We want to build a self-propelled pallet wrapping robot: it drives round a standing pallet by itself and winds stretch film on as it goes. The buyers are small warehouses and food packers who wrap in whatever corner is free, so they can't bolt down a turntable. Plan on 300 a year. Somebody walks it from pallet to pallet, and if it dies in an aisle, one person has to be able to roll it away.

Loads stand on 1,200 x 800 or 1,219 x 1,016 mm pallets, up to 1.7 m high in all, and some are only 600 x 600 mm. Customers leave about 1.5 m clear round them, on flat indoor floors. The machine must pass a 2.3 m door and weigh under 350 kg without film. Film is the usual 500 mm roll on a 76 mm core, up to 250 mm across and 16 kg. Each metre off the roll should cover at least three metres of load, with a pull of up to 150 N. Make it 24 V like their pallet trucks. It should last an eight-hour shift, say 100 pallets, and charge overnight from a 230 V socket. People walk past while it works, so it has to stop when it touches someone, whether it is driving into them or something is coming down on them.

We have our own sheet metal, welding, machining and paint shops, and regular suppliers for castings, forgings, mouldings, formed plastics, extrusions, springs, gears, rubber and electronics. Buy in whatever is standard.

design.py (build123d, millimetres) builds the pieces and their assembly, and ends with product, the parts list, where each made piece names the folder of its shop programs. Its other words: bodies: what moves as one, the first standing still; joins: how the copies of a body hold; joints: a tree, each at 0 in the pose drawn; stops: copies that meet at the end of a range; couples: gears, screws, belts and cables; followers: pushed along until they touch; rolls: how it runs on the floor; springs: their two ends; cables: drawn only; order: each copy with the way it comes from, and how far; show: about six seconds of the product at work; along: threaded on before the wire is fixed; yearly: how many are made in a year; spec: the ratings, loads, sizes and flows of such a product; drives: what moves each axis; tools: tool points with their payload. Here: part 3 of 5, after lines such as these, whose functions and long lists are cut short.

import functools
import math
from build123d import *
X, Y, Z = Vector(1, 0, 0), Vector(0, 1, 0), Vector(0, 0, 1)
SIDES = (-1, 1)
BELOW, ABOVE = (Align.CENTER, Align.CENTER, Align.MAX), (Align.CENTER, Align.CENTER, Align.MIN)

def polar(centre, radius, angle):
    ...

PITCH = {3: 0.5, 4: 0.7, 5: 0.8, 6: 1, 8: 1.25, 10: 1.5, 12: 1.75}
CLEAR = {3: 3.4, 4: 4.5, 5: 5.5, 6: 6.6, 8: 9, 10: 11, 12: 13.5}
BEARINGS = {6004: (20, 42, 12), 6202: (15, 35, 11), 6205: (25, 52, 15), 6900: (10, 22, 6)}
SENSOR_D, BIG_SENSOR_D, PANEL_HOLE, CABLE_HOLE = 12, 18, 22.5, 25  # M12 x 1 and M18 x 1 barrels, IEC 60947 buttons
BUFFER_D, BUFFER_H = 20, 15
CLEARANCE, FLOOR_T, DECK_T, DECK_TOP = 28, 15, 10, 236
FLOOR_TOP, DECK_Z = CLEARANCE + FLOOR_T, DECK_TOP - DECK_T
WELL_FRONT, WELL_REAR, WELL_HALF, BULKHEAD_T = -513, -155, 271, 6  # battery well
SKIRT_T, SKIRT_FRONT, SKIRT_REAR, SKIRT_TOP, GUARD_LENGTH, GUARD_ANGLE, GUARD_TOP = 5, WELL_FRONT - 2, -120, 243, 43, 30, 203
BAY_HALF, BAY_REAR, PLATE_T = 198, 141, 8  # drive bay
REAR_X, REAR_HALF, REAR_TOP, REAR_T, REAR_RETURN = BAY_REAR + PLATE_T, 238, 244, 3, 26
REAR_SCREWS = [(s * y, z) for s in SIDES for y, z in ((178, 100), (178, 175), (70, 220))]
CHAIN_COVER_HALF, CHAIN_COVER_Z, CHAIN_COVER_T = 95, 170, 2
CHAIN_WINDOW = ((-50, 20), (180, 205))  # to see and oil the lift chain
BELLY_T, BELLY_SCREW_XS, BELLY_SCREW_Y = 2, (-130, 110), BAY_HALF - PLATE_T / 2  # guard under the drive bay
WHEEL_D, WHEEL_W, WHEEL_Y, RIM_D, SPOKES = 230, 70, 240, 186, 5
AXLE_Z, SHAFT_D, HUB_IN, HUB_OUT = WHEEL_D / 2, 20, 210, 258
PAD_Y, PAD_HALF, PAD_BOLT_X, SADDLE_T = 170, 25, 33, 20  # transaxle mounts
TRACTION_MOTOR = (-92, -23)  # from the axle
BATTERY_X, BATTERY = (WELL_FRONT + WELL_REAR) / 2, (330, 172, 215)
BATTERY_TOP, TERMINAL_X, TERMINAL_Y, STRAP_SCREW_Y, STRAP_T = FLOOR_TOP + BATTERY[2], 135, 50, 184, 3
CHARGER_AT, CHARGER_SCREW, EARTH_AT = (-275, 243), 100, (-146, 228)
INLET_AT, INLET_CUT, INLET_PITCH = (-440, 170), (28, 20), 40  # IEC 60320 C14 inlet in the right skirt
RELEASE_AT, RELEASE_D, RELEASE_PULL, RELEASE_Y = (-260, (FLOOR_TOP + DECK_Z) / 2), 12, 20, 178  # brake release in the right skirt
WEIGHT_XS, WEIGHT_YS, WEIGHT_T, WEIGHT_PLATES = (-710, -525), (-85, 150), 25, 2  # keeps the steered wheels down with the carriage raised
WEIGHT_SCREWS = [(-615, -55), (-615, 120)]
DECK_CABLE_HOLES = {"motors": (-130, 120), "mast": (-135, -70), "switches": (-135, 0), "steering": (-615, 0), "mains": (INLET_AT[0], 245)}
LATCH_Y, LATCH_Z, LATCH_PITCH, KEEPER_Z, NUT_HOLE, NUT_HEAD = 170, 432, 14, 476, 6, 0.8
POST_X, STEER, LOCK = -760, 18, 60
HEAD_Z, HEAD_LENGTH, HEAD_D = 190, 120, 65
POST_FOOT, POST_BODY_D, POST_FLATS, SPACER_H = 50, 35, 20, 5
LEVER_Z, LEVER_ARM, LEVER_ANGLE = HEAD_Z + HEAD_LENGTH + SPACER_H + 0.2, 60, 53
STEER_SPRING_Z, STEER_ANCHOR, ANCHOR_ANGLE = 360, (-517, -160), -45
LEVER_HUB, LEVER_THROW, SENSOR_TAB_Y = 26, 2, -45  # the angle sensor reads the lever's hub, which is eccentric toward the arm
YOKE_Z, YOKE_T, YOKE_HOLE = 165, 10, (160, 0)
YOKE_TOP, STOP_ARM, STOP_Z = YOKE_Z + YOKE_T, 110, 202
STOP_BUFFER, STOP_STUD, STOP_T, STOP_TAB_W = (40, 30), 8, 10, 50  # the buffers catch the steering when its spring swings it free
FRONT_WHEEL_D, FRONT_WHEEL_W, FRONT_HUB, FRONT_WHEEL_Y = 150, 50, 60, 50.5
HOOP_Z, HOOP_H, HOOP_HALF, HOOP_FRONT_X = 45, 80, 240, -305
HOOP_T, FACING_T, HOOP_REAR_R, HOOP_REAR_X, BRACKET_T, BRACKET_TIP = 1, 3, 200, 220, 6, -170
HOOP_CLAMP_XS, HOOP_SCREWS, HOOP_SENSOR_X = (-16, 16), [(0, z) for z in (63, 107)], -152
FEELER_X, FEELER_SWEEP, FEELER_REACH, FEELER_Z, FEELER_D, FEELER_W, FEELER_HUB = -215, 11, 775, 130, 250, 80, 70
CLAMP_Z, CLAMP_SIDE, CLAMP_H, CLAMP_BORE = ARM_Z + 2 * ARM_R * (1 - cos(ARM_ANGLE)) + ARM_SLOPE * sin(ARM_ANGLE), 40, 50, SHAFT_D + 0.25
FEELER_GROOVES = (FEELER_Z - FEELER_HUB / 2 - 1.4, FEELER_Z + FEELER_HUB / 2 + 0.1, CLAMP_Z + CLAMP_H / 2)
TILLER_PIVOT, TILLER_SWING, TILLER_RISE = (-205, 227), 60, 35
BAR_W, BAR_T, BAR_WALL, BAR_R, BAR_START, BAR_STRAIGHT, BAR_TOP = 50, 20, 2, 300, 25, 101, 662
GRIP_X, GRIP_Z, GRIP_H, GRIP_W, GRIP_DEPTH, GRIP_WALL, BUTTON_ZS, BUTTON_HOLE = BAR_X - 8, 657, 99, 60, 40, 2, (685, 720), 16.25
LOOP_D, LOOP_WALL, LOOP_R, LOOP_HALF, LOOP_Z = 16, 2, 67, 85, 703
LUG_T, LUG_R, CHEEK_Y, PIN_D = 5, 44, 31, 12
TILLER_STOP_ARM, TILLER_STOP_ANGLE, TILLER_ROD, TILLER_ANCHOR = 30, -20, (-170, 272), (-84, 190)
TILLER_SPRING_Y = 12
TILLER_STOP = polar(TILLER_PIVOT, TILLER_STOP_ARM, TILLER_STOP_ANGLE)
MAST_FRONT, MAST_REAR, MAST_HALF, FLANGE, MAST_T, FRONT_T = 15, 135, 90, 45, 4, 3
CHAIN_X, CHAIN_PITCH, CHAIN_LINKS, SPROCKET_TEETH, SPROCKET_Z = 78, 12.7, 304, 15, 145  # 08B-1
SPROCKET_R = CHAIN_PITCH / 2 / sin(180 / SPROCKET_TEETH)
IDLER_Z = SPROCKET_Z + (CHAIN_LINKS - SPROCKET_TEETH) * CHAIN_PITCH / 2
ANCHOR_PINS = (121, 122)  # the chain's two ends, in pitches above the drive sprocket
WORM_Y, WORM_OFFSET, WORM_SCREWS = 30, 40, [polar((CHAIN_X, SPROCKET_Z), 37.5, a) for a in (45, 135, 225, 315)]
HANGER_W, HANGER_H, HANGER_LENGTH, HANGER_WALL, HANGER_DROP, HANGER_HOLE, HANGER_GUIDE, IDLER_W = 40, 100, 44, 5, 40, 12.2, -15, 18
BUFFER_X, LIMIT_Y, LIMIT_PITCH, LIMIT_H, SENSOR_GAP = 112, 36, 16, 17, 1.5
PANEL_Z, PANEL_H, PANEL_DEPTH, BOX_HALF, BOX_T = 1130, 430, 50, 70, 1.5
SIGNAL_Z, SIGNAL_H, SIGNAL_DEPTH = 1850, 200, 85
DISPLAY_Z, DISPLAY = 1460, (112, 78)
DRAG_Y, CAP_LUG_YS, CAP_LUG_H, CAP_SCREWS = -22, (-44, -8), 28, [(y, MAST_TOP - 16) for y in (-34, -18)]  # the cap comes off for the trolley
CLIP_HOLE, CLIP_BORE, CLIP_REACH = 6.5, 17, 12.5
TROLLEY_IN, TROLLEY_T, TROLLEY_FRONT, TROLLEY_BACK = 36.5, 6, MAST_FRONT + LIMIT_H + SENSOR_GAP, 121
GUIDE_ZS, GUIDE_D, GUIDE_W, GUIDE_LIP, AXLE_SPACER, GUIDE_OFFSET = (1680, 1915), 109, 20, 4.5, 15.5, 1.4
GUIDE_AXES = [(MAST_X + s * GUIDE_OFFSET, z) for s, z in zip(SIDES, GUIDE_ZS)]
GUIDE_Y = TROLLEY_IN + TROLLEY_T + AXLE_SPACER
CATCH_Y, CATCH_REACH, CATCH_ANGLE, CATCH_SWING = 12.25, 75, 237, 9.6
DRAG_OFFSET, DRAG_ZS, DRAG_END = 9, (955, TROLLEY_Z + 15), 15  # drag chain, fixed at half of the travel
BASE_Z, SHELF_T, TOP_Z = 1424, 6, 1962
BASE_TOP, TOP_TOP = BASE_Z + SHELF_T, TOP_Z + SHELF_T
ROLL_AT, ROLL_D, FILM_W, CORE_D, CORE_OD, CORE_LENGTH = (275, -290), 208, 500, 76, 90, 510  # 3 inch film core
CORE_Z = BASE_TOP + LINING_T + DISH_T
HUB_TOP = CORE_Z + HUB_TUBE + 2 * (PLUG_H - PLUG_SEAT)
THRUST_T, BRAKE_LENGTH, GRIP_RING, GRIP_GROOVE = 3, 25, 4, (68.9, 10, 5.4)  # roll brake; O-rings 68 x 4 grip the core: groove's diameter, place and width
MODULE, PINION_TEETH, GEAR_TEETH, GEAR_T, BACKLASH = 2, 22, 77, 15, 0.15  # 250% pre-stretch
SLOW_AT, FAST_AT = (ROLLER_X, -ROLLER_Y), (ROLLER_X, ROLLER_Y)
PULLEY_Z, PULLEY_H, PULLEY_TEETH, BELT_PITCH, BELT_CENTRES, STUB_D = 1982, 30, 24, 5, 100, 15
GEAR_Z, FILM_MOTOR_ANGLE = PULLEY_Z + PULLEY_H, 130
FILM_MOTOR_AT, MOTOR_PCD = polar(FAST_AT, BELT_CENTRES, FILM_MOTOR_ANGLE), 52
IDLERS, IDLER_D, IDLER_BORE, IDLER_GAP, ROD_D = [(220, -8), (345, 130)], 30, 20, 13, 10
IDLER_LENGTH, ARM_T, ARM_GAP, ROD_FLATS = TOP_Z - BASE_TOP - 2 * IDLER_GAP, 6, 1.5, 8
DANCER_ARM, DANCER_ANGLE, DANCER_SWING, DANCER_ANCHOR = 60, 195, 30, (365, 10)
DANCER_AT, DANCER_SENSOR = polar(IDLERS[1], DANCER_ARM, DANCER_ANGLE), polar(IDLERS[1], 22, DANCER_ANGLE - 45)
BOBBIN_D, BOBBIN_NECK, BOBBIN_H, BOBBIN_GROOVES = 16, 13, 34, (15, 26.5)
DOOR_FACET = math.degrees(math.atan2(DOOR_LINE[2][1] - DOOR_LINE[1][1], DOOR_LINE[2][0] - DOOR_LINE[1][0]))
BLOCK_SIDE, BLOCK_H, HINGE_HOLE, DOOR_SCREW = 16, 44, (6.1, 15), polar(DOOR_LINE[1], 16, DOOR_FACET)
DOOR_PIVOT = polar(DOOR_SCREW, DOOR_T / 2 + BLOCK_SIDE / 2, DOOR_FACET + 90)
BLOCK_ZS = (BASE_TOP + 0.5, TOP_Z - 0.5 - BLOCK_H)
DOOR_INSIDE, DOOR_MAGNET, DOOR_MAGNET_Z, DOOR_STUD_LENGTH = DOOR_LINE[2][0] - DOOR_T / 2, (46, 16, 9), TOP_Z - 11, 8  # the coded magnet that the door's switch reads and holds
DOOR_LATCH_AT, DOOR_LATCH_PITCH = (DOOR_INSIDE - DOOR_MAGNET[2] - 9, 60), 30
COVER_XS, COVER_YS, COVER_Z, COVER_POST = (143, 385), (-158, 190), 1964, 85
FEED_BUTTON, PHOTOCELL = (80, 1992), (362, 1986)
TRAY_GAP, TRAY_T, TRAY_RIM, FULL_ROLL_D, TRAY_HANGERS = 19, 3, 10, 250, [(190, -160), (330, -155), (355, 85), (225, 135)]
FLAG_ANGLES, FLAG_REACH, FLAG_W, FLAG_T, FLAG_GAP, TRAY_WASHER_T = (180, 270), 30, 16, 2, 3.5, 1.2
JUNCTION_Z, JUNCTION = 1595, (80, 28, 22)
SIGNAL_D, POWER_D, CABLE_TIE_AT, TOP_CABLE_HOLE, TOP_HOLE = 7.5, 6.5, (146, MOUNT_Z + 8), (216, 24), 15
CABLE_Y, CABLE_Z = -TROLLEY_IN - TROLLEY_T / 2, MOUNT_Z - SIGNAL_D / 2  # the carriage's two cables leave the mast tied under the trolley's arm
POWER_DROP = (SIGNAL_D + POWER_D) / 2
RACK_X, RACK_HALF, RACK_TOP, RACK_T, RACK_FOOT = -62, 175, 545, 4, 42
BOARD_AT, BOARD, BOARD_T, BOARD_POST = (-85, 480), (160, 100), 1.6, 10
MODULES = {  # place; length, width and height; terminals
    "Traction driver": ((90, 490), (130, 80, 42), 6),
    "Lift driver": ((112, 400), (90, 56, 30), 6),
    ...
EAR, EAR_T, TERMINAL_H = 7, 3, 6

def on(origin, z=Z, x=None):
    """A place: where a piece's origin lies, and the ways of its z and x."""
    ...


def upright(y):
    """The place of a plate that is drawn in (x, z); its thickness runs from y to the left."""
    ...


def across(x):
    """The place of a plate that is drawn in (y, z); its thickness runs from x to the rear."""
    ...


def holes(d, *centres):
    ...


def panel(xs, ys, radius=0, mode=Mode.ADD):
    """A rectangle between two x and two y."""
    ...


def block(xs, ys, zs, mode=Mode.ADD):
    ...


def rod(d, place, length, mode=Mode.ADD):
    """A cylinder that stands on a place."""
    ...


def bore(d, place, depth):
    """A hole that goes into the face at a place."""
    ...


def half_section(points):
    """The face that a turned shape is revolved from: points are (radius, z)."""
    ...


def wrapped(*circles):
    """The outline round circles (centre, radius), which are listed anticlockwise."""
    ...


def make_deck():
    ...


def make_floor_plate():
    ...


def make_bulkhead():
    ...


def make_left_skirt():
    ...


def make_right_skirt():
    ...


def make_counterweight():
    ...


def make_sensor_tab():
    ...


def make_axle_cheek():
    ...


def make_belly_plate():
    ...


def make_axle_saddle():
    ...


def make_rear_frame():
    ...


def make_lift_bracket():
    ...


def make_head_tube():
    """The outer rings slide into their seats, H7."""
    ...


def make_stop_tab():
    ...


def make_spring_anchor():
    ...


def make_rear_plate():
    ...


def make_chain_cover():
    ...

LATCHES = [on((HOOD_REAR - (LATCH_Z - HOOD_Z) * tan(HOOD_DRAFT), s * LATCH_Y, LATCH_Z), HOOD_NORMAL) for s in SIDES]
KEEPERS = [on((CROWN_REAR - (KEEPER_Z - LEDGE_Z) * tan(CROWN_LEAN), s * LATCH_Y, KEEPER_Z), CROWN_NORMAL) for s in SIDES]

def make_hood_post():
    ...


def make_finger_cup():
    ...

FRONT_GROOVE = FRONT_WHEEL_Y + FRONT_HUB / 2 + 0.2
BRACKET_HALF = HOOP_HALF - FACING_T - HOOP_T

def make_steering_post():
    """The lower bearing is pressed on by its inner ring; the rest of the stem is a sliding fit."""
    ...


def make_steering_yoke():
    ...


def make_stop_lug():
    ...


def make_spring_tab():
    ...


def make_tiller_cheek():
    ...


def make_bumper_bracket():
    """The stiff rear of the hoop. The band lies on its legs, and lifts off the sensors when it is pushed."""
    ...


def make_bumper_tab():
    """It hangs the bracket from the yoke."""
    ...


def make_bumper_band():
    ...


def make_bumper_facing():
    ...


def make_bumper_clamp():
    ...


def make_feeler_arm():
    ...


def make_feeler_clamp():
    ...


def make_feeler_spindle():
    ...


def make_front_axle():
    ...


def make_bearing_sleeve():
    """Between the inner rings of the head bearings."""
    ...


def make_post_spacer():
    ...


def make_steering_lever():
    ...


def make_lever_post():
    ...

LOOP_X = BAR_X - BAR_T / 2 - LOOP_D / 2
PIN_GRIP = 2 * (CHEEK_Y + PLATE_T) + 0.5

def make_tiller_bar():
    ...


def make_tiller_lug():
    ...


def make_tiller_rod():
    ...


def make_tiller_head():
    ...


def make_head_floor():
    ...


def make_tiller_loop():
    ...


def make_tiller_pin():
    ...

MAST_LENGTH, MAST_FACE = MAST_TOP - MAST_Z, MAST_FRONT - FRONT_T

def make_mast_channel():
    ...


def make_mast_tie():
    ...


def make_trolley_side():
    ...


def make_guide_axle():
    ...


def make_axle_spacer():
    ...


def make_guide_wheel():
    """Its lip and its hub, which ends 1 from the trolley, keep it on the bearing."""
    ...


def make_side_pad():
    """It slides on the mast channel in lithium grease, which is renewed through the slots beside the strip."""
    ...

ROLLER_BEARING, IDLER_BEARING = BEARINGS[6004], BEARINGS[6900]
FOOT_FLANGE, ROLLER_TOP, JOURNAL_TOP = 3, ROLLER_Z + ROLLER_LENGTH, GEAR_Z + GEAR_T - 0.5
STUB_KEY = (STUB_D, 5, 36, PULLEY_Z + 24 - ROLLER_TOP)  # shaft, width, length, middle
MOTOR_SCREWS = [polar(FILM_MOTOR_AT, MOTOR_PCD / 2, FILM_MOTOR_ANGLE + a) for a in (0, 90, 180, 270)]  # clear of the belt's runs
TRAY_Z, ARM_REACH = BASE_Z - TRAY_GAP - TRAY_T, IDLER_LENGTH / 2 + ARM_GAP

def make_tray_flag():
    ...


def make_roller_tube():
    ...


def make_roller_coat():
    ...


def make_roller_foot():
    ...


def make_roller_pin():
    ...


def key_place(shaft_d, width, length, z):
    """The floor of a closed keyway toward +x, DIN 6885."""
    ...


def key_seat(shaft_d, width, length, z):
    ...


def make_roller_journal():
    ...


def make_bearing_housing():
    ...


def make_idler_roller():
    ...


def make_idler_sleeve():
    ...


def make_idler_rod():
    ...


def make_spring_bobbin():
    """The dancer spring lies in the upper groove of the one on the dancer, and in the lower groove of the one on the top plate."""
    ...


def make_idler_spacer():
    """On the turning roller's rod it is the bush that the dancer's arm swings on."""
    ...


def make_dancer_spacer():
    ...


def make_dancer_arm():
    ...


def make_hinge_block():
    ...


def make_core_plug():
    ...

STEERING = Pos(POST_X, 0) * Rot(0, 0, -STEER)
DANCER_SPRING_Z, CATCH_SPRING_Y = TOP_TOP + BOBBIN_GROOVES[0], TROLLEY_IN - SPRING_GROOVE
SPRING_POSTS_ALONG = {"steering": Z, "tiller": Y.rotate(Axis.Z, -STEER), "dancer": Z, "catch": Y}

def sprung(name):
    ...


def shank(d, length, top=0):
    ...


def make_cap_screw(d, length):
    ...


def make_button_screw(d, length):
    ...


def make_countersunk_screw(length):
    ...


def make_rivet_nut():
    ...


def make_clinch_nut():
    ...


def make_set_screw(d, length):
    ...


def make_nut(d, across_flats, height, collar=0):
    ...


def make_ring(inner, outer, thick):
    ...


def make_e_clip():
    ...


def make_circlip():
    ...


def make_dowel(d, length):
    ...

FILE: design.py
def make_necked_pin():
    neck = CATCH_SPRING_Y - CATCH_Y
    with BuildPart() as pin:
        add(make_dowel(6, 20))
        add(Pos(0, 0, neck - 0.8) * make_ring(4.5, 7, 1.6), mode=Mode.SUBTRACT)
    return pin.part


def make_key(width, length):
    with BuildPart() as key:
        with BuildSketch():
            SlotOverall(length, width)
        extrude(amount=width)
        chamfer(key.faces().filter_by(Axis.Z).edges(), 0.05 * width)
    return key.part


def make_inner_ring(number):
    inner, outer, width = BEARINGS[number]
    return make_ring(inner, inner + 0.32 * (outer - inner), width)


def make_outer_ring(number):
    inner, outer, width = BEARINGS[number]
    return make_ring(inner + 0.32 * (outer - inner) + 0.6, outer, width)


def make_standoff(d, length, across_flats, stud=6):
    with BuildPart() as standoff:
        Cylinder(0.59 * across_flats, length, align=ABOVE)
        chamfer(standoff.edges().filter_by(GeomType.CIRCLE), 0.08 * across_flats)
        with BuildSketch():
            RegularPolygon(across_flats / 2, 6, major_radius=False, rotation=30)
        extrude(amount=length, mode=Mode.INTERSECT)
        bore(d, Pos(0, 0, length), 2 * d)
        if stud:
            rod(d - 1.3 * PITCH[d], Pos(0, 0, -stud), stud)
            rod(d, Pos(0, 0, -stud), stud - 1.5 * PITCH[d])
            chamfer(standoff.edges().group_by(Axis.Z)[0], 0.6 * PITCH[d])
        else:
            bore(d, on((0, 0, 0), -Z), 2 * d)
    return standoff.part


def make_buffer(d, height, stud, stud_length):
    with BuildPart() as buffer:
        revolve(half_section([*shank(stud, stud_length), (d / 2, 0), (d / 2, height - 1), (d / 2 - 1, height), (0, height)]), Axis.Z)
    return buffer.part


def make_grommet(hole, thick):
    r = hole / 2
    with BuildPart() as grommet:
        revolve(half_section([(r - 2, -1.5), (r + 0.6, -1.5), (r + 1.5, 0), (r, 0), (r, thick), (r + 3, thick), (r + 3, thick + 2), (r - 2, thick + 2)]), Axis.Z)
    return grommet.part


def make_cable_tie():
    """Round the carriage's cables and through the hole in the trolley's arm; drawn from the upper cable's middle."""
    r, top = SIGNAL_D / 2 + 0.1, CABLE_TIE_AT[1] - CABLE_Z - 2.4
    with BuildPart() as tie:
        with BuildSketch():
            for grow, mode in ((1, Mode.ADD), (0, Mode.SUBTRACT)):
                add(wrapped(((0, -POWER_DROP), r + grow), *(((s * (r - 0.8), top - 1), 1 + grow) for s in SIDES[::-1])), mode=mode)
        extrude(amount=1.25, both=True)
        block((-r - 4, -r - 0.5), (2, 6.5), (-2.25, 2.25))
    return tie.part


def make_grip_ring():
    with BuildPart() as ring:
        Torus((GRIP_GROOVE[0] + GRIP_RING) / 2, GRIP_RING / 2)
    return ring.part


def make_cable_clip():
    r = CLIP_HOLE / 2
    with BuildPart() as clip:
        revolve(half_section([(0, -7), (r - 1.2, -7), (r + 0.4, -FRONT_T), (r - 0.1, -FRONT_T), (r - 0.1, 0), (6, 0), (6, 1.5), (3, 3.5), (0, 3.5)]), Axis.Z)
        block((-1.5, 1.5), (-r - 1, r + 1), (-7, -0.5), Mode.SUBTRACT)
        ring = on((0, -4, CLIP_REACH), Y)
        rod(CLIP_BORE + 2.4, ring, 8)
        rod(CLIP_BORE, ring, 8, Mode.SUBTRACT)
    return clip.part


def make_transaxle():
    motor_x, motor_z = TRACTION_MOTOR
    with BuildPart() as case:
        for y, length, grow in ((-52, 66, 0), (-82, 6, 5)):  # gear case and its joint flange
            with BuildSketch(Plane.XZ.offset(-y)):
                add(wrapped(((0, 0), 62 + grow), (TRACTION_MOTOR, 52 + grow)))
            extrude(amount=length)
        rod(44, on((0, -BAY_HALF - 4, 0), Y), 2 * BAY_HALF + 8)
        rod(94, on((motor_x, -52, motor_z), Y), 156)  # motor
        rod(98, on((motor_x, 86, motor_z), Y), 18)  # brush end
        rod(80, on((motor_x, 104, motor_z), Y), 34)  # spring brake
        rod(44, on((motor_x, 138, motor_z), Y), 12)  # encoder
        block((motor_x - 3, motor_x + 3), (130, RELEASE_Y + 4), (motor_z + 34, RELEASE_AT[1] - AXLE_Z + 6))  # brake release lever, pulled forward by its cable
        block((motor_x - 48, motor_x - 18), (108, 134), (motor_z + 20, motor_z + 52))  # outlet of its fixed leads
        for s in SIDES:
            block((-45, 45), (s * (PAD_Y - 17), s * (PAD_Y + 17)), (-PAD_HALF, PAD_HALF))
            bore(25.2, on((0, s * (BAY_HALF + 4), 0), s * Y), 60)
            for k in SIDES:
                bore(CLEAR[10], Pos(k * PAD_BOLT_X, s * PAD_Y, PAD_HALF), 2 * PAD_HALF)
    return case.part


SPROCKET_T, SPROCKET_HUB = 7.2, 24.4
WHEEL_KEY, LIFT_KEY, MOTOR_KEY = (SHAFT_D, 6, 32, (HUB_IN + HUB_OUT) / 2), (SHAFT_D, 6, 20, 10), (STUB_D, 5, 25, PULLEY_Z + PULLEY_H / 2 - TOP_Z)


def keyed_shaft(start, shoulder, end, key, thread):
    """An output shaft along z: its journal, then a keyed seat with a tapped end."""
    d = key[0]
    with BuildPart() as shaft:
        revolve(half_section([(0, start), (d / 2 + 2.5, start), (d / 2 + 2.5, shoulder), (d / 2, shoulder), (d / 2, end - 0.5), (d / 2 - 0.5, end), (0, end)]), Axis.Z)
        key_seat(*key)
        bore(thread, Pos(0, 0, end), 2.6 * thread)
    return shaft.part


def make_half_shaft():
    return keyed_shaft(BAY_HALF - 55.8, HUB_IN, HUB_OUT - 0.5, WHEEL_KEY, 8)


def make_wheel_centre():
    r, inner, outer = RIM_D / 2, WHEEL_Y - WHEEL_W / 2 + 3, WHEEL_Y + WHEEL_W / 2
    with BuildPart() as centre:
        with BuildSketch(Plane.XY.offset(HUB_OUT - 1)):
            with PolarLocations(0, SPOKES, 20):
                Polygon((14, -13), (r - 4, -7), (r - 4, 7), (14, 13), align=None)
        extrude(amount=13, taper=18)
        revolve(half_section([(0, HUB_IN), (22, HUB_IN), (22, HUB_OUT - 6), (r - 6, HUB_OUT - 6), (r - 6, inner), (r, inner), (r, outer), (r - 7, outer), (r - 16, HUB_OUT),
                              (30, HUB_OUT), (22, outer - 3), (0, outer - 3)]), Axis.Z)
        bore(27, Pos(0, 0, outer), outer - HUB_OUT)
        with BuildSketch(Plane.XY.offset(HUB_IN)):
            Circle(SHAFT_D / 2)
            panel((0, SHAFT_D / 2 + 2.8), (-3, 3))
        extrude(amount=HUB_OUT - HUB_IN, mode=Mode.SUBTRACT)
    return centre.part


def make_tyre(outer, inner, width, edge):
    with BuildPart(mode=Mode.PRIVATE) as tyre:
        Cylinder(outer / 2, width)
        fillet(tyre.edges().filter_by(GeomType.CIRCLE), edge)
        Cylinder(inner / 2, width, mode=Mode.SUBTRACT)
    return tyre.part


FRONT_RIM, FRONT_SEAT, FRONT_BEARING_W, FEELER_RIM = 130, 47, 14, 180


def make_front_wheel():
    inside, boss, wall = FRONT_RIM / 2 - 6, 57 / 2, 6
    with BuildPart() as centre:
        with Locations((0, 0, FRONT_HUB / 2)):
            Cylinder(FRONT_RIM / 2, FRONT_WHEEL_W)
            Cylinder(inside, FRONT_WHEEL_W, mode=Mode.SUBTRACT)
            Cylinder(inside + 0.1, wall)
            with PolarLocations((inside + boss) / 2, 6):
                Box(inside - boss + 2, 0.8 * wall, 0.7 * FRONT_WHEEL_W)
            Cylinder(boss, FRONT_HUB - 1)
            Cylinder(FRONT_SEAT / 2 - 2, FRONT_HUB, mode=Mode.SUBTRACT)
        for place in (on((0, 0, 0), -Z), Pos(0, 0, FRONT_HUB)):
            bore(FRONT_SEAT, place, FRONT_BEARING_W + 0.5)
    return centre.part


def make_front_tyre():
    with BuildPart() as tread:
        with Locations((0, 0, FRONT_HUB / 2)):
            add(make_tyre(FRONT_WHEEL_D, FRONT_RIM, FRONT_WHEEL_W, 3))
    return tread.part


def make_front_wheel_bearings():
    outer, inner = FRONT_SEAT / 2, SHAFT_D / 2 + 2.5
    with BuildPart() as bearings:
        with Locations((0, 0, 0.5 + FRONT_BEARING_W / 2), (0, 0, FRONT_HUB - 0.5 - FRONT_BEARING_W / 2)):
            Cylinder(outer, FRONT_BEARING_W - 0.6)
            Cylinder(outer - 2.5, FRONT_BEARING_W, mode=Mode.SUBTRACT)
            Cylinder(outer - 2.4, FRONT_BEARING_W - 2)  # shields
        rod(2 * inner, Pos(), FRONT_HUB)
        rod(SHAFT_D, Pos(), FRONT_HUB, Mode.SUBTRACT)
    return bearings.part


def make_feeler_wheel():
    r, half, hub, web = FEELER_RIM / 2, FEELER_W / 2 - 5, FEELER_HUB / 2 - 1, 4
    side = [(14.2, hub), (22, hub), (24, web), (r - 8, web), (r - 4, half), (r, half)]
    with BuildPart() as rim:
        revolve(half_section([*side, *((x, -z) for x, z in reversed(side))]), Axis.Z)
    return rim.part


def make_lift_gearmotor():
    with BuildPart() as case:
        block((-50, 50), (0, 78), (-50, 71))
        fillet(case.edges().filter_by(Axis.Y), 14)
        for y in (14, 26, 52, 64):  # cooling ribs
            block((44, 51), (y - 3, y + 3), (-36, 57), Mode.SUBTRACT)
        motor = on((-45, 39, WORM_OFFSET), -X)
        rod(76, motor, 135)
        rod(79, motor * Pos(0, 0, 5), 10)
        rod(79, motor * Pos(0, 0, 120), 15)
        rod(72, motor * Pos(0, 0, 135), 32)  # spring brake
        rod(54, motor * Pos(0, 0, 167), 14)  # encoder
        block((-206, -182), (70, 98), (28, 55))  # outlet of its fixed leads
        bore(25.2, on((0, 0, 0), -Y), 70)
        for x, z in WORM_SCREWS:
            bore(8, on((x - CHAIN_X, 0, z - SPROCKET_Z), -Y), 16)
    return case.part


def make_lift_shaft():
    return keyed_shaft(-WORM_Y - 69.8, -SPROCKET_T / 2, SPROCKET_HUB - 0.5, LIFT_KEY, 8)


def sprocket_teeth():
    with BuildSketch(mode=Mode.PRIVATE) as plan:
        Circle(33)
        with PolarLocations(0, SPROCKET_TEETH):
            add(wrapped(((SPROCKET_R, 0), 4.3), ((SPROCKET_R + 4, 0), 6.3)), mode=Mode.SUBTRACT)
    return plan.face()


def make_drive_sprocket():
    teeth = sprocket_teeth()
    with BuildPart() as sprocket:
        extrude(teeth, amount=SPROCKET_T / 2, both=True)
        rod(45, Pos(), SPROCKET_HUB)
        with BuildSketch():
            Circle(SHAFT_D / 2)
            panel((0, SHAFT_D / 2 + 2.8), (-3, 3))
        extrude(amount=30, both=True, mode=Mode.SUBTRACT)
    return sprocket.part


def make_idler_sprocket():
    teeth = sprocket_teeth()
    with BuildPart() as sprocket:
        extrude(teeth, amount=SPROCKET_T / 2, both=True)
        Cylinder(20, IDLER_W)
        Cylinder(10.2, IDLER_W, mode=Mode.SUBTRACT)
    return sprocket.part


def chain_link(inside, plate, pin, bush=0):
    with BuildPart(mode=Mode.PRIVATE) as link:
        with BuildSketch(Plane.XY.offset(inside / 2), Plane.XY.offset(-inside / 2 - plate)):
            SlotCenterToCenter(CHAIN_PITCH, 11.8)
        extrude(amount=plate)
        with GridLocations(CHAIN_PITCH, 0, 2, 1):
            Cylinder(pin / 2, inside)
            if bush:
                Cylinder(bush / 2, inside + 2 * plate, mode=Mode.SUBTRACT)
    return link.solid()


def make_lift_chain():
    span, run = IDLER_Z - SPROCKET_Z, range((CHAIN_LINKS - SPROCKET_TEETH + 1) // 2)
    wrap = lambda centre, start: [polar(centre, SPROCKET_R, start + 360 * (k + 0.5) / SPROCKET_TEETH) for k in range(SPROCKET_TEETH // 2)]
    pins = [(SPROCKET_R, k * CHAIN_PITCH) for k in run] + wrap((0, span), 0) + [(-SPROCKET_R, span - k * CHAIN_PITCH) for k in run] + wrap((0, 0), 180)
    pins = [Vector(*p) for p in pins[ANCHOR_PINS[1]:] + pins[:ANCHOR_PINS[0] + 1]]
    links = chain_link(11.4, 1.55, 4.45), chain_link(7.75, 1.75, 8.5, 4.5)
    return Part(Compound([links[k % 2].moved(on((a + b) / 2, Z, b - a)) for k, (a, b) in enumerate(zip(pins, pins[1:]))]).wrapped)


def make_drag_chain_end():
    with BuildPart() as end:
        block((-10, 10), (-DRAG_END, DRAG_END), (0, DRAG_OFFSET + 7))
        block((-7.5, 7.5), (-DRAG_END, DRAG_END), (DRAG_OFFSET - 5, DRAG_OFFSET + 5), Mode.SUBTRACT)
        rod(4, Pos(), DRAG_OFFSET, Mode.SUBTRACT)
    return end.part


def make_film_motor():
    with BuildPart() as case:
        revolve(half_section([(0, -235), (24, -235), (24, -215), (35, -215), (35, -70), (38, -70), (38, 0), (15, 0), (15, 3), (10.1, 3), (10.1, -20), (0, -20)]), Axis.Z)
        for x, y in MOTOR_SCREWS:
            bore(5, Pos(x - FILM_MOTOR_AT[0], y - FILM_MOTOR_AT[1]), 13)
    return case.part


def make_film_motor_shaft():
    return keyed_shaft(-19.8, PULLEY_Z - TOP_Z, GEAR_Z - TOP_Z - 0.5, MOTOR_KEY, 5)


PULLEY_R = PULLEY_TEETH * BELT_PITCH / 2 / math.pi - 0.57


def make_pulley():
    with BuildPart() as pulley:
        with BuildSketch(Plane.XY.offset(10)):
            Circle(PULLEY_R)
            with PolarLocations(PULLEY_R - 0.5, PULLEY_TEETH):
                Circle(1.6, mode=Mode.SUBTRACT)
        extrude(amount=PULLEY_H - 11)
        rod(28, Pos(), 10)
        for z in (9, PULLEY_H - 1.5):
            rod(43, Pos(0, 0, z), 1.5)
        with BuildSketch():
            Circle(STUB_D / 2)
            panel((0, STUB_D / 2 + 2.3), (-2.5, 2.5))
        extrude(amount=PULLEY_H, mode=Mode.SUBTRACT)
    return pulley.part


def make_belt():
    with BuildPart() as belt:
        with BuildSketch():
            with Locations((BELT_CENTRES / 2, 0)):
                SlotCenterToCenter(BELT_CENTRES, 2 * PULLEY_R + 3.4)
                SlotCenterToCenter(BELT_CENTRES, 2 * PULLEY_R, mode=Mode.SUBTRACT)
        extrude(amount=15)
    return belt.part


def make_battery():
    length, width, height = BATTERY
    with BuildPart() as battery:
        Box(length - 6, width - 6, height - 25, align=ABOVE)
        block((-length / 2, length / 2), (-width / 2, width / 2), (height - 25, height))
        fillet(battery.edges().filter_by(Axis.Z), 8)
        for s in SIDES:
            rod(20, Pos(s * TERMINAL_X, TERMINAL_Y, height), 6)  # M8 terminals
            rod(13, Pos(s * TERMINAL_X, TERMINAL_Y, height + 6), 6)
            block((s * 75, s * 105), (-60, 20), (height - 6, height), Mode.SUBTRACT)  # grips
    return battery.part


def make_charger():
    with BuildPart() as charger:
        block((-CHARGER_SCREW - 10, CHARGER_SCREW + 10), (-25, 25), (0, 3))
        block((12 - CHARGER_SCREW, CHARGER_SCREW - 12), (-25, 25), (0, 110))
        for x in range(-70, 40, 12):
            block((x, x + 6), (-25, 25), (98, 110), Mode.SUBTRACT)
        for s in SIDES:
            bore(CLEAR[6], Pos(s * CHARGER_SCREW, 0, 3), 3)
    return charger.part


def make_mains_inlet():
    (width, height), flange = INLET_CUT, 4
    with BuildPart() as inlet:
        with BuildSketch():
            RectangleRounded(INLET_PITCH + 10, height + 4, 4)
            holes(CLEAR[3], *((s * INLET_PITCH / 2, 0) for s in SIDES))
        extrude(amount=flange)
        with BuildSketch():
            RectangleRounded(width - 0.6, height - 0.6, 2.5)
        extrude(amount=-30)
        with BuildSketch(Plane.XY.offset(flange)):  # IEC 60320 C14
            Polygon((-12.25, -8.25), (12.25, -8.25), (12.25, 3.5), (7.5, 8.25), (-7.5, 8.25), (-12.25, 3.5), align=None)
        extrude(amount=-17, mode=Mode.SUBTRACT)
        for x, y in ((-7, -2), (0, 2), (7, -2)):
            block((x - 1, x + 1), (y - 2, y + 2), (flange - 17, flange - 5))
    return inlet.part


RELEASE_LENGTH, EARTH_WASHER_T, LUG_RING_T, LUG_REACH = 45, 0.7, 0.8, 21.5

def make_earth_lug():
    with BuildPart() as lug:
        rod(12, Pos(), LUG_RING_T)
        block((0, 12), (-2, 2), (0, LUG_RING_T))
        rod(4.4, on((11, 0, 2), X), LUG_REACH - 11)
        rod(6.4, Pos(), LUG_RING_T, Mode.SUBTRACT)
    return lug.part


def make_release_sleeve():
    r = RELEASE_D / 2
    with BuildPart() as sleeve:
        revolve(half_section([(0, -RELEASE_LENGTH), (4, -RELEASE_LENGTH), (4, -20), (r, -20), (r, 0), (9, 0), (9, 3), (3.1, 3), (3.1, -35), (0, -35)]), Axis.Z)
    return sleeve.part


def make_release_handle():
    with BuildPart() as handle:
        rod(6, Pos(0, 0, -34), 37)
        rod(12, Pos(0, 0, 3), 10)
        rod(10, on((-25, 0, 13), X), 50)
    return handle.part


def terminals(name):
    _, (length, width, height), count = MODULES[name]
    return [((k - (count - 1) / 2) * length / count, (10 - width / 2) * name.endswith("driver"), height) for k in range(count)]


def eared(length, width, height):
    """A housing with two ears for M4 screws."""
    Box(length + 4 * EAR, min(width, 24), EAR_T, align=ABOVE)
    Box(length, width, height, align=ABOVE)
    for s in SIDES:
        bore(CLEAR[4], Pos(s * (length / 2 + EAR), 0, EAR_T), EAR_T)


def make_module(name):
    length, width, height = MODULES[name][1]
    with BuildPart() as module:
        eared(length, width, height)
        if name.endswith("driver"):  # cooling fins
            for y in range(20 - width // 2, width // 2 - 4, 8):
                block((-length / 2, length / 2), (y, y + 4), (height - 10, height), Mode.SUBTRACT)
        for at in terminals(name):
            rod(9, Pos(*at), TERMINAL_H)
    return module.part


def make_junction_box():
    with BuildPart() as box:
        eared(*JUNCTION)
    return box.part


def make_barrel(d, length):
    with BuildPart() as barrel:
        revolve(half_section([(0, 0), (d / 2 - 0.5, 0), (d / 2, 0.5), (d / 2, length - 5), (d / 2 - 2, length - 5), (d / 2 - 2, length), (0, length)]), Axis.Z)
    return barrel.part


def make_limit_switch():
    with BuildPart() as switch:
        Box(16, 28, LIMIT_H, align=ABOVE)
        for s in SIDES:
            bore(CLEAR[3], Pos(0, s * LIMIT_PITCH / 2, LIMIT_H), LIMIT_H)
            bore(6, Pos(0, s * LIMIT_PITCH / 2, LIMIT_H), 4)
    return switch.part


HEADS = {  # what stands in front of the panel, as (radius, height)
    "button": [(14.5, 0), (14.5, 5), (12, 7), (11, 7), (11, 9), (0, 10)],
    "feed": [(20, 0), (20, 3), (17, 5), (15, 5), (15, 7), (0, 9)],
    "stop": [(15, 0), (15, 10), (10, 12), (10, 18), (20, 20), (20, 27), (15, 32), (0, 33)],
    "key": [(14.5, 0), (14.5, 8), (9, 10), (9, 14), (0, 14)],
    "knob": [(15, 0), (15, 4), (11, 6), (10, 20), (0, 20)],
    "beacon": [(24, 0), (24, 10), (22, 10), (21, 34), (14, 42), (0, 44)],
    "sounder": [(15, 0), (15, 11), (13, 13), (4, 13), (4, 10), (0, 10)],
    "jog": [(9.5, 0), (9.5, 2), (7, 3), (6, 5), (0, 5)],
}


def make_device(kind, d=22, length=36):
    with BuildPart() as device:
        revolve(half_section([(0, -length), (d / 2 - 1, -length), (d / 2 - 1, -14), (d / 2, -14), (d / 2, 0), *HEADS[kind]]), Axis.Z)
        if kind == "key":
            block((-1.2, 1.2), (-10, 10), (14, 36))
        if kind == "knob":
            block((-1, 1), (3, 10), (19, 21))
    return device.part


def make_display():
    width, height = DISPLAY
    with BuildPart() as display:
        block((-width / 2 - 4, width / 2 + 4), (-height / 2 - 4, height / 2 + 4), (0, 6))
        fillet(display.edges().filter_by(Axis.Z), 4)
        block((8 - width / 2, width / 2 - 8), (4 - height / 2, height / 2 - 4), (-28, 0))
        block((-47, 47), (-27, 27), (5, 6), Mode.SUBTRACT)
        for s in SIDES:
            bore(4, on((s * (width / 2 - 2), 0, 0), -Z), 5)
    return display.part


def make_star_knob():
    with BuildPart() as knob:
        with BuildSketch(Plane.XY.offset(37)):
            Circle(25)
            with PolarLocations(29, 7):
                Circle(8, mode=Mode.SUBTRACT)
        extrude(amount=14)
        rod(20, Pos(0, 0, 22), 15)
        rod(10, Pos(), 22)
    return knob.part


def make_head_cap():
    with BuildPart() as cap:
        with BuildSketch():
            RectangleRounded(GRIP_DEPTH, GRIP_W, 2 * GRIP_WALL)
        extrude(amount=5)
        chamfer(cap.edges().group_by(Axis.Z)[-1], 2.5)
        with BuildSketch():
            RectangleRounded(GRIP_DEPTH - 2 * GRIP_WALL + 0.08, GRIP_W - 2 * GRIP_WALL + 0.08, GRIP_WALL + 0.04)
            Rectangle(GRIP_DEPTH - 8, GRIP_W - 8, mode=Mode.SUBTRACT)
        extrude(amount=-12)
    return cap.part


KEEPER_H = 16


def make_latch():
    eye = (LATCHES[0].inverse() * KEEPERS[0] * Pos(0, 0, KEEPER_H - 2)).position
    with BuildPart() as latch:
        block((-8, 8), (-12, 12), (0, 4))
        block((-4, 4), (-2.5, 2.5), (4, 8))
        block((-4, 4), (11, eye.Y), (0, 4))
        rod(20, Pos(0, eye.Y, 0), 4)
        rod(10, Rot(0, 90, 0) * Pos(-5, 19, -9), 18)  # lever
        bore(10.7, Pos(0, eye.Y - 0.1, 4), 4)
        for s in SIDES:
            bore(CLEAR[4], Pos(0, s * LATCH_PITCH / 2, 4), 4)
    return latch.part


def make_door_latch():
    with BuildPart() as latch:
        Box(18, DOOR_LATCH_PITCH + 16, 20, align=BELOW)
        for s in SIDES:
            bore(5, Pos(0, s * DOOR_LATCH_PITCH / 2), 12)
    return latch.part


def make_door_magnet():
    with BuildPart() as magnet:
        eared(*DOOR_MAGNET)
    return magnet.part


def make_weld_stud(d, length):
    with BuildPart() as stud:
        revolve(half_section([*shank(d, length), (0, 0)]), Axis.Z)
    return stud.part


# ---------------------------------------------------------------- assembly

FLIP = Rot(180, 0, 0)
HALF_AXLES = [on((0, 0, AXLE_Z), s * Y) for s in SIDES]
LIFT_AXIS, IDLER_AXIS = (on((CHAIN_X, 0, z), -Y) for z in (SPROCKET_Z, IDLER_Z))
STOP_FACE = STOP_T / 2 + STOP_BUFFER[1]
STOP_SIDES = [Pos(POST_X, 0) * Rot(0, 0, s * LOCK) for s in SIDES]
HEAD_BEARINGS = [Pos(POST_X, 0, z) for z in (HEAD_Z, HEAD_Z + HEAD_LENGTH - BEARINGS[6205][2])]
FRONT_HALVES = [STEERING * on((0, 0, FRONT_WHEEL_D / 2), s * Y) for s in SIDES]
FRONT_HUBS = [place * Pos(0, 0, FRONT_WHEEL_Y - FRONT_HUB / 2) for place in FRONT_HALVES]
WINGS = [STEERING * on((HOOP_SENSOR_X, s * BRACKET_HALF, HOOP_Z + HOOP_H / 2), s * Y) for s in SIDES]
SENSOR_RECESS = 0.3
DRAG_ENDS = [on((MAST_FRONT, DRAG_Y, DRAG_ZS[0]), X), on((TROLLEY_BACK, DRAG_Y, DRAG_ZS[1]), -X, -Y)]
FEELER_ARM = STEERING * Pos(FEELER_X, 0) * Rot(0, 0, 90 + FEELER_SWEEP)
FEELER = FEELER_ARM * Pos(FEELER_REACH, 0)
KNOB = FEELER * on((SHAFT_D / 2 - 0.01, 0, CLAMP_Z), X)
TILLER_PINS = [STEERING * on((x, -CHEEK_Y - PLATE_T, z), Y) for x, z in (TILLER_PIVOT, TILLER_STOP)]
GRIP = STEERING * Pos(GRIP_X, 0, GRIP_Z)
JOG_BUTTONS = [GRIP * on((-GRIP_DEPTH / 2, 0, z - GRIP_Z), -X) for z in BUTTON_ZS]
PANEL, SIGNAL = (on((MAST_FACE - depth, 0, 0), -X, -Y) for depth in (PANEL_DEPTH, SIGNAL_DEPTH))
PANEL_FACE, SIGNAL_FACE = (place * Pos(0, 0, BOX_T) for place in (PANEL, SIGNAL))
UNITS = {name: on((RACK_X, *at), -X, -Y) for name, (at, _, _) in MODULES.items()}
BOARD_PLACE = on((RACK_X - BOARD_POST, *BOARD_AT), -X, -Y)
BATTERIES = [Pos(BATTERY_X + s * BATTERY[1] / 2, 0, FLOOR_TOP) * Rot(0, 0, -90 * s) for s in SIDES]
INLET, RELEASE = (on((x, WELL_HALF + SKIRT_T, z), Y, -X) for x, z in (INLET_AT, RELEASE_AT))
ANGLE_SENSOR = on((POST_X, -LEVER_HUB - SENSOR_GAP, LEVER_Z + PLATE_T / 2), -Y)
EARTH_LUG = Pos(*EARTH_AT, DECK_TOP + EARTH_WASHER_T) * Rot(0, 0, -90)
GUIDES = [on((x, 0, z), s * Y) for x, z in GUIDE_AXES for s in SIDES]
AXLE_SPACERS = [place * Pos(0, 0, GUIDE_Y - AXLE_SPACER) for place in GUIDES]
AXLE_SPACERS += [GUIDES[1] * Pos(0, 0, y) for y in (*(k * (CATCH_Y + TROLLEY_IN) / 3 - TROLLEY_IN for k in range(3)), TROLLEY_IN - AXLE_SPACER)]  # loose beside the catch, also with the pad screws tight
ROLLERS = [Pos(*at) * Rot(0, 0, -90) for at in (SLOW_AT, FAST_AT)]
ROLLER_BEARINGS = [place * Pos(0, 0, z) for z in (BASE_TOP + FOOT_FLANGE, TOP_Z) for place in ROLLERS]
FILM_MOTOR = Pos(*FILM_MOTOR_AT, TOP_Z)
SHAFT_ENDS = [*(place * Pos(0, 0, GEAR_Z + GEAR_T) for place in ROLLERS), Pos(*FILM_MOTOR_AT, GEAR_Z)]
IDLER_MID = (BASE_TOP + TOP_Z) / 2
IDLER_ENDS = [on((*at, IDLER_MID), s * Z) for at in (*IDLERS, DANCER_AT) for s in SIDES]
IDLER_BEARINGS = [place * Pos(0, 0, IDLER_LENGTH / 2 - IDLER_BEARING[2]) for place in IDLER_ENDS]
BOBBINS = [Pos(*DANCER_AT, IDLER_MID + ARM_REACH + ARM_T), Pos(*DANCER_ANCHOR, TOP_TOP)]
DANCER_ENDS = [IDLER_ENDS[4] * Pos(0, 0, ARM_REACH + ARM_T), BOBBINS[0] * Pos(0, 0, BOBBIN_H)]
FLAGS = [Pos(*at, BASE_TOP) * Rot(0, 0, angle) for at, angle in zip(TRAY_HANGERS[1::2], FLAG_ANGLES)]
CORE_PLUGS = [Pos(*ROLL_AT, CORE_Z), Pos(*ROLL_AT, HUB_TOP) * FLIP]
HUB_UP = Pos(0, 0, PULLEY_H) * FLIP  # the pulleys' flanges lie 9 below the slow gear
COVER_TOP, DANCER_SENSOR_Z = TOP_TOP + COVER_POST, IDLER_MID + ARM_REACH + ARM_T + SENSOR_GAP
FEED_PLACE, EYE_PLACE = on((COVER_XS[1], *FEED_BUTTON), X), on((PHOTOCELL[0], COVER_YS[1], PHOTOCELL[1]), Y)
SENSOR_LENGTH, BIG_SENSOR_LENGTH = 45, 55
MAGNET_PLACE = on((DOOR_INSIDE, DOOR_LATCH_AT[1], DOOR_MAGNET_Z), -X)
MAGNET_EARS = [MAGNET_PLACE * Pos(s * (DOOR_MAGNET[0] / 2 + EAR), 0) for s in SIDES]
HINGE_BLOCKS = [Pos(*DOOR_PIVOT, z) * Rot(0, 0, DOOR_FACET - 90) * turn for z, turn in ((BLOCK_ZS[0], Rot()), (BLOCK_ZS[1] + BLOCK_H, FLIP))]

if __name__ == "__main__":
    bulkhead, cheek, saddle, stop_tab = make_bulkhead(), make_axle_cheek(), make_axle_saddle(), make_stop_tab()
    buffer, steering_buffer = make_buffer(BUFFER_D, BUFFER_H, 6, PLATE_T), make_buffer(*STOP_BUFFER, STOP_STUD, STOP_T)
    half_shaft, wheel_centre, hood_post, battery = make_half_shaft(), make_wheel_centre(), make_hood_post(), make_battery()
    wheel_key, tyre, cup, latch = make_key(*WHEEL_KEY[1:3]), make_tyre(WHEEL_D, RIM_D, WHEEL_W, 10), make_finger_cup(), make_latch()
    front_bearings, front_wheel, front_tyre, drag_end, sleeve = make_front_wheel_bearings(), make_front_wheel(), make_front_tyre(), make_drag_chain_end(), make_idler_sleeve()
    circlip, e_clip, grommet = make_circlip(), make_e_clip(), make_grommet(CABLE_HOLE, DECK_T)
    tiller_cheek, tiller_lug, tiller_pin, jog = make_tiller_cheek(), make_tiller_lug(), make_tiller_pin(), make_device("jog", 16, 24)
    big_sensor, limit_switch = make_barrel(BIG_SENSOR_D, BIG_SENSOR_LENGTH), make_limit_switch()
    big_sensor_nut, panel_nut = make_nut(BIG_SENSOR_D, 24, 4), make_nut(22, 27, 5)
    channel, tie, knob, long_post = make_mast_channel(), make_mast_tie(), make_device("knob"), make_standoff(6, COVER_POST, 10)
    side, guide_axle, spacer, guide_wheel, pad, bobbin = make_trolley_side(), make_guide_axle(), make_axle_spacer(), make_guide_wheel(), make_side_pad(), make_spring_bobbin()
    roller_pin, roller_foot, roller_tube, roller_coat, journal = make_roller_pin(), make_roller_foot(), make_roller_tube(), make_roller_coat(), make_roller_journal()
    housing, stub_key, pulley, hinge_block, dowel = make_bearing_housing(), make_key(*STUB_KEY[1:3]), make_pulley(), make_hinge_block(), make_dowel(6, 20)
    idler, idler_rod, idler_spacer, dancer_spacer, dancer_arm = make_idler_roller(), make_idler_rod(), make_idler_spacer(), make_dancer_spacer(), make_dancer_arm()
    rivet_nut, clinch_nut, spring_tab, tiller_rod = make_rivet_nut(), make_clinch_nut(), make_spring_tab(), make_tiller_rod()
    bumper_clamp, cable_clip, mast_grommet = make_bumper_clamp(), make_cable_clip(), make_grommet(CABLE_HOLE, FRONT_T)
    plug, sunk_screw, board_post = make_core_plug(), make_countersunk_screw(25), make_standoff(3, BOARD_POST, 5.5)
    weight, flag, grip_ring, button = make_counterweight(), make_tray_flag(), make_grip_ring(), make_device("button")

    assembly = Compound(children=[
        Pos(0, 0, DECK_Z) * make_deck(),  # Deck-1
        Pos(0, 0, CLEARANCE) * make_floor_plate(),  # Floor plate-1
        *[across(x) * bulkhead for x in (WELL_FRONT, WELL_REAR - BULKHEAD_T)],  # Bulkhead
        Pos(0, 0, CLEARANCE) * make_left_skirt(),  # Left skirt-1
        Pos(0, 0, CLEARANCE) * make_right_skirt(),  # Right skirt-1
        *[upright(y) * cheek for y in (PLATE_T - BAY_HALF, BAY_HALF)],  # Axle cheek
        *[Pos(0, s * PAD_Y, AXLE_Z + PAD_HALF) * saddle for s in SIDES],  # Axle saddle
        across(BAY_REAR) * make_rear_frame(),  # Rear frame-1
        upright(WORM_Y) * make_lift_bracket(),  # Lift bracket-1
        Pos(POST_X, 0, HEAD_Z) * make_head_tube(),  # Head tube-1
        *[place * upright(s * (STOP_FACE + STOP_T / 2) + STOP_T / 2) * stop_tab for s, place in zip(SIDES, STOP_SIDES)],  # Stop tab
        *[place * on((STOP_ARM, s * STOP_FACE, STOP_Z), -s * Y) * steering_buffer for s, place in zip(SIDES, STOP_SIDES)],  # Steering buffer
        Pos(*STEER_ANCHOR, DECK_TOP) * Rot(0, 0, ANCHOR_ANGLE) * upright(PLATE_T / 2) * make_spring_anchor(),  # Spring anchor-1
        across(REAR_X) * make_rear_plate(),  # Rear plate-1
        across(REAR_X + REAR_T) * make_chain_cover(),  # Chain cover-1
        *[on((REAR_X + REAR_T + CHAIN_COVER_T * (z > CHAIN_WINDOW[1][1]), y, z), X) * make_button_screw(8, 12) for y, z in REAR_SCREWS],  # Rear plate screw, thread lock
        Pos(0, 0, CLEARANCE - BELLY_T) * make_belly_plate(),  # Belly plate-1
        *[Pos(x, s * BELLY_SCREW_Y, CLEARANCE - BELLY_T) * FLIP * make_button_screw(4, 10) for x in BELLY_SCREW_XS for s in SIDES],  # Belly screw, thread lock
        *[Pos(*at, DECK_Z) * grommet for at in DECK_CABLE_HOLES.values()],  # Deck grommet
        *[Pos(0, 0, DECK_TOP + k * WEIGHT_T) * weight for k in range(WEIGHT_PLATES)],  # Counterweight
        *[Pos(*at, DECK_TOP + WEIGHT_PLATES * WEIGHT_T) * make_cap_screw(10, 60) for at in WEIGHT_SCREWS],  # Counterweight screw, thread lock
        Pos(POST_X, 0) * upright(SENSOR_TAB_Y) * make_sensor_tab(),  # Sensor tab-1
        ANGLE_SENSOR * make_barrel(SENSOR_D, SENSOR_LENGTH),  # Steering angle sensor-1
        on((POST_X, SENSOR_TAB_Y - PLATE_T, ANGLE_SENSOR.position.Z), -Y) * make_nut(SENSOR_D, 18, 6),  # Angle sensor nut-1
        RELEASE * make_release_sleeve(),  # Brake release sleeve-1
        RELEASE * make_release_handle(),  # Brake release handle-1
        RELEASE * Pos(0, 0, -SKIRT_T) * FLIP * make_nut(RELEASE_D, 18, 6),  # Brake release nut-1
        INLET * make_mains_inlet(),  # Mains inlet-1
        *[INLET * Pos(s * INLET_PITCH / 2, 0, 4) * make_cap_screw(3, 10) for s in SIDES],  # Inlet screw, thread lock

        Pos(0, 0, AXLE_Z) * make_transaxle(),  # Transaxle-1
        *[on((k * PAD_BOLT_X, s * PAD_Y, AXLE_Z - PAD_HALF), -Z) * make_cap_screw(10, 65) for s in SIDES for k in SIDES],  # Transaxle screw, thread lock
        *[place * half_shaft for place in HALF_AXLES],  # Half shaft
        *[place * key_place(*WHEEL_KEY) * wheel_key for place in HALF_AXLES],  # Wheel key
        *[place * wheel_centre for place in HALF_AXLES],  # Drive wheel
        *[place * Pos(0, 0, WHEEL_Y) * tyre for place in HALF_AXLES],  # Drive tyre
        *[place * Pos(0, 0, HUB_OUT) * make_ring(8.4, 24, 2) for place in HALF_AXLES],  # Wheel washer
        *[place * Pos(0, 0, HUB_OUT + 2) * make_button_screw(8, 20) for place in HALF_AXLES],  # Wheel screw, thread lock

        *[place * make_outer_ring(6205) for place in HEAD_BEARINGS],  # Head bearing outer ring
        *[place * make_inner_ring(6205) for place in HEAD_BEARINGS],  # Head bearing inner ring
        HEAD_BEARINGS[0] * Pos(0, 0, BEARINGS[6205][2]) * make_bearing_sleeve(),  # Bearing sleeve-1
        STEERING * make_steering_post(),  # Steering post-1
        STEERING * Pos(0, 0, YOKE_Z) * make_steering_yoke(),  # Steering yoke-1
        STEERING * Pos(*YOKE_HOLE, YOKE_Z) * make_grommet(CABLE_HOLE, YOKE_T),  # Yoke grommet-1
        STEERING * upright(STOP_T / 2) * make_stop_lug(),  # Stop lug-1
        *[STEERING * upright(y) * spring_tab for y in (TROLLEY_T - BAR_W / 2 - LUG_T, BAR_W / 2 + LUG_T)],  # Spring tab
        *[STEERING * upright(y) * tiller_cheek for y in (-CHEEK_Y, CHEEK_Y + PLATE_T)],  # Tiller cheek
        STEERING * Pos(0, 0, HEAD_Z + HEAD_LENGTH + 0.1) * make_post_spacer(),  # Post spacer-1
        STEERING * Pos(0, 0, LEVER_Z) * make_steering_lever(),  # Steering lever-1
        STEERING * Pos(*polar((0, 0), LEVER_ARM, LEVER_ANGLE), LEVER_Z + PLATE_T) * make_lever_post(),  # Lever post-1
        STEERING * Pos(0, 0, LEVER_Z + PLATE_T) * make_ring(10.5, 30, 2.5),  # Post washer-1
        STEERING * Pos(0, 0, LEVER_Z + PLATE_T + 2.5) * make_cap_screw(10, 20),  # Post screw, thread lock-1
        sprung("steering"),  # Steering spring-1
        FRONT_HALVES[1] * make_front_axle(),  # Front axle-1
        STEERING * on((0, 0, (FRONT_WHEEL_D - SHAFT_D) / 2 - 15.99), -Z) * make_set_screw(8, 16),  # Axle set screw, thread lock-1
        *[place * Pos(0, 0, POST_BODY_D / 2) * make_ring(21, 37, 3) for place in FRONT_HALVES],  # Axle washer
        *[place * front_bearings for place in FRONT_HUBS],  # Front wheel bearings
        *[place * front_wheel for place in FRONT_HUBS],  # Front wheel
        *[place * front_tyre for place in FRONT_HUBS],  # Front tyre
        *[place * Pos(0, 0, FRONT_GROOVE + 0.05) * circlip for place in FRONT_HALVES],  # Axle circlip
        STEERING * make_bumper_bracket(),  # Bumper bracket-1
        STEERING * across(HOOP_REAR_X - 2 * BRACKET_T) * make_bumper_tab(),  # Bumper tab-1
        STEERING * make_bumper_band(),  # Bumper band-1
        STEERING * make_bumper_facing(),  # Bumper facing-1
        *[STEERING * upright(y) * bumper_clamp for y in (FACING_T - HOOP_HALF, HOOP_HALF)],  # Bumper clamp
        *[STEERING * on((x, s * HOOP_HALF, z), s * Y) * make_button_screw(6, 10) for s in SIDES for x, z in HOOP_SCREWS],  # Bumper screw, thread lock
        *[place * Pos(0, 0, -SENSOR_RECESS) * FLIP * big_sensor for place in WINGS],  # Bumper sensor
        *[place * Pos(0, 0, -BRACKET_T - 4) * big_sensor_nut for place in WINGS],  # Bumper sensor nut
        FEELER_ARM * make_feeler_arm(),  # Feeler arm-1
        FEELER * Pos(0, 0, CLAMP_Z) * make_feeler_clamp(),  # Feeler clamp-1
        KNOB * make_star_knob(),  # Feeler knob-1
        FEELER * make_feeler_spindle(),  # Feeler spindle-1
        *[FEELER * Pos(0, 0, z) * circlip for z in FEELER_GROOVES],  # Feeler circlip
        FEELER * Pos(0, 0, FEELER_Z - FEELER_HUB / 2) * make_ring(SHAFT_D, 28, FEELER_HUB),  # Feeler wheel race-1
        FEELER * Pos(0, 0, FEELER_Z) * make_feeler_wheel(),  # Feeler wheel-1
        FEELER * Pos(0, 0, FEELER_Z) * make_tyre(FEELER_D, FEELER_RIM, FEELER_W, 24),  # Feeler tyre-1

        STEERING * make_tiller_bar(),  # Tiller bar-1
        *[STEERING * upright(y) * tiller_lug for y in (-BAR_W / 2, BAR_W / 2 + LUG_T)],  # Tiller lug
        *[STEERING * on((x, 0, z), Y) * tiller_rod for x, z in (TILLER_ROD, TILLER_ANCHOR)],  # Tiller rod
        GRIP * make_tiller_head(),  # Tiller head-1
        GRIP * Pos(1, 0, -GRIP_WALL) * make_head_floor(),  # Head floor-1
        STEERING * across(LOOP_X) * Pos(0, LOOP_Z) * make_tiller_loop(),  # Tiller loop-1
        GRIP * Pos(0, 0, GRIP_H) * make_head_cap(),  # Head cap-1
        *[place * jog for place in JOG_BUTTONS],  # Jog button
        *[place * Pos(0, 0, -GRIP_WALL) * FLIP * make_nut(16, 19, 3) for place in JOG_BUTTONS],  # Jog button nut
        *[place * tiller_pin for place in TILLER_PINS],  # Tiller pin
        *[place * Pos(0, 0, PIN_GRIP + 0.025) * Rot(0, 0, 90) * e_clip for place in TILLER_PINS],  # Tiller pin clip
        *[Pos(SPRING_POSTS_ALONG["tiller"] * s * TILLER_SPRING_Y) * sprung("tiller") for s in SIDES],  # Tiller spring

        Pos(CHAIN_X, WORM_Y, SPROCKET_Z) * make_lift_gearmotor(),  # Lift gearmotor-1
        *[on((x, WORM_Y - PLATE_T, z), -Y) * make_cap_screw(8, 20) for x, z in WORM_SCREWS],  # Lift motor screw, thread lock
        LIFT_AXIS * make_lift_shaft(),  # Lift shaft-1
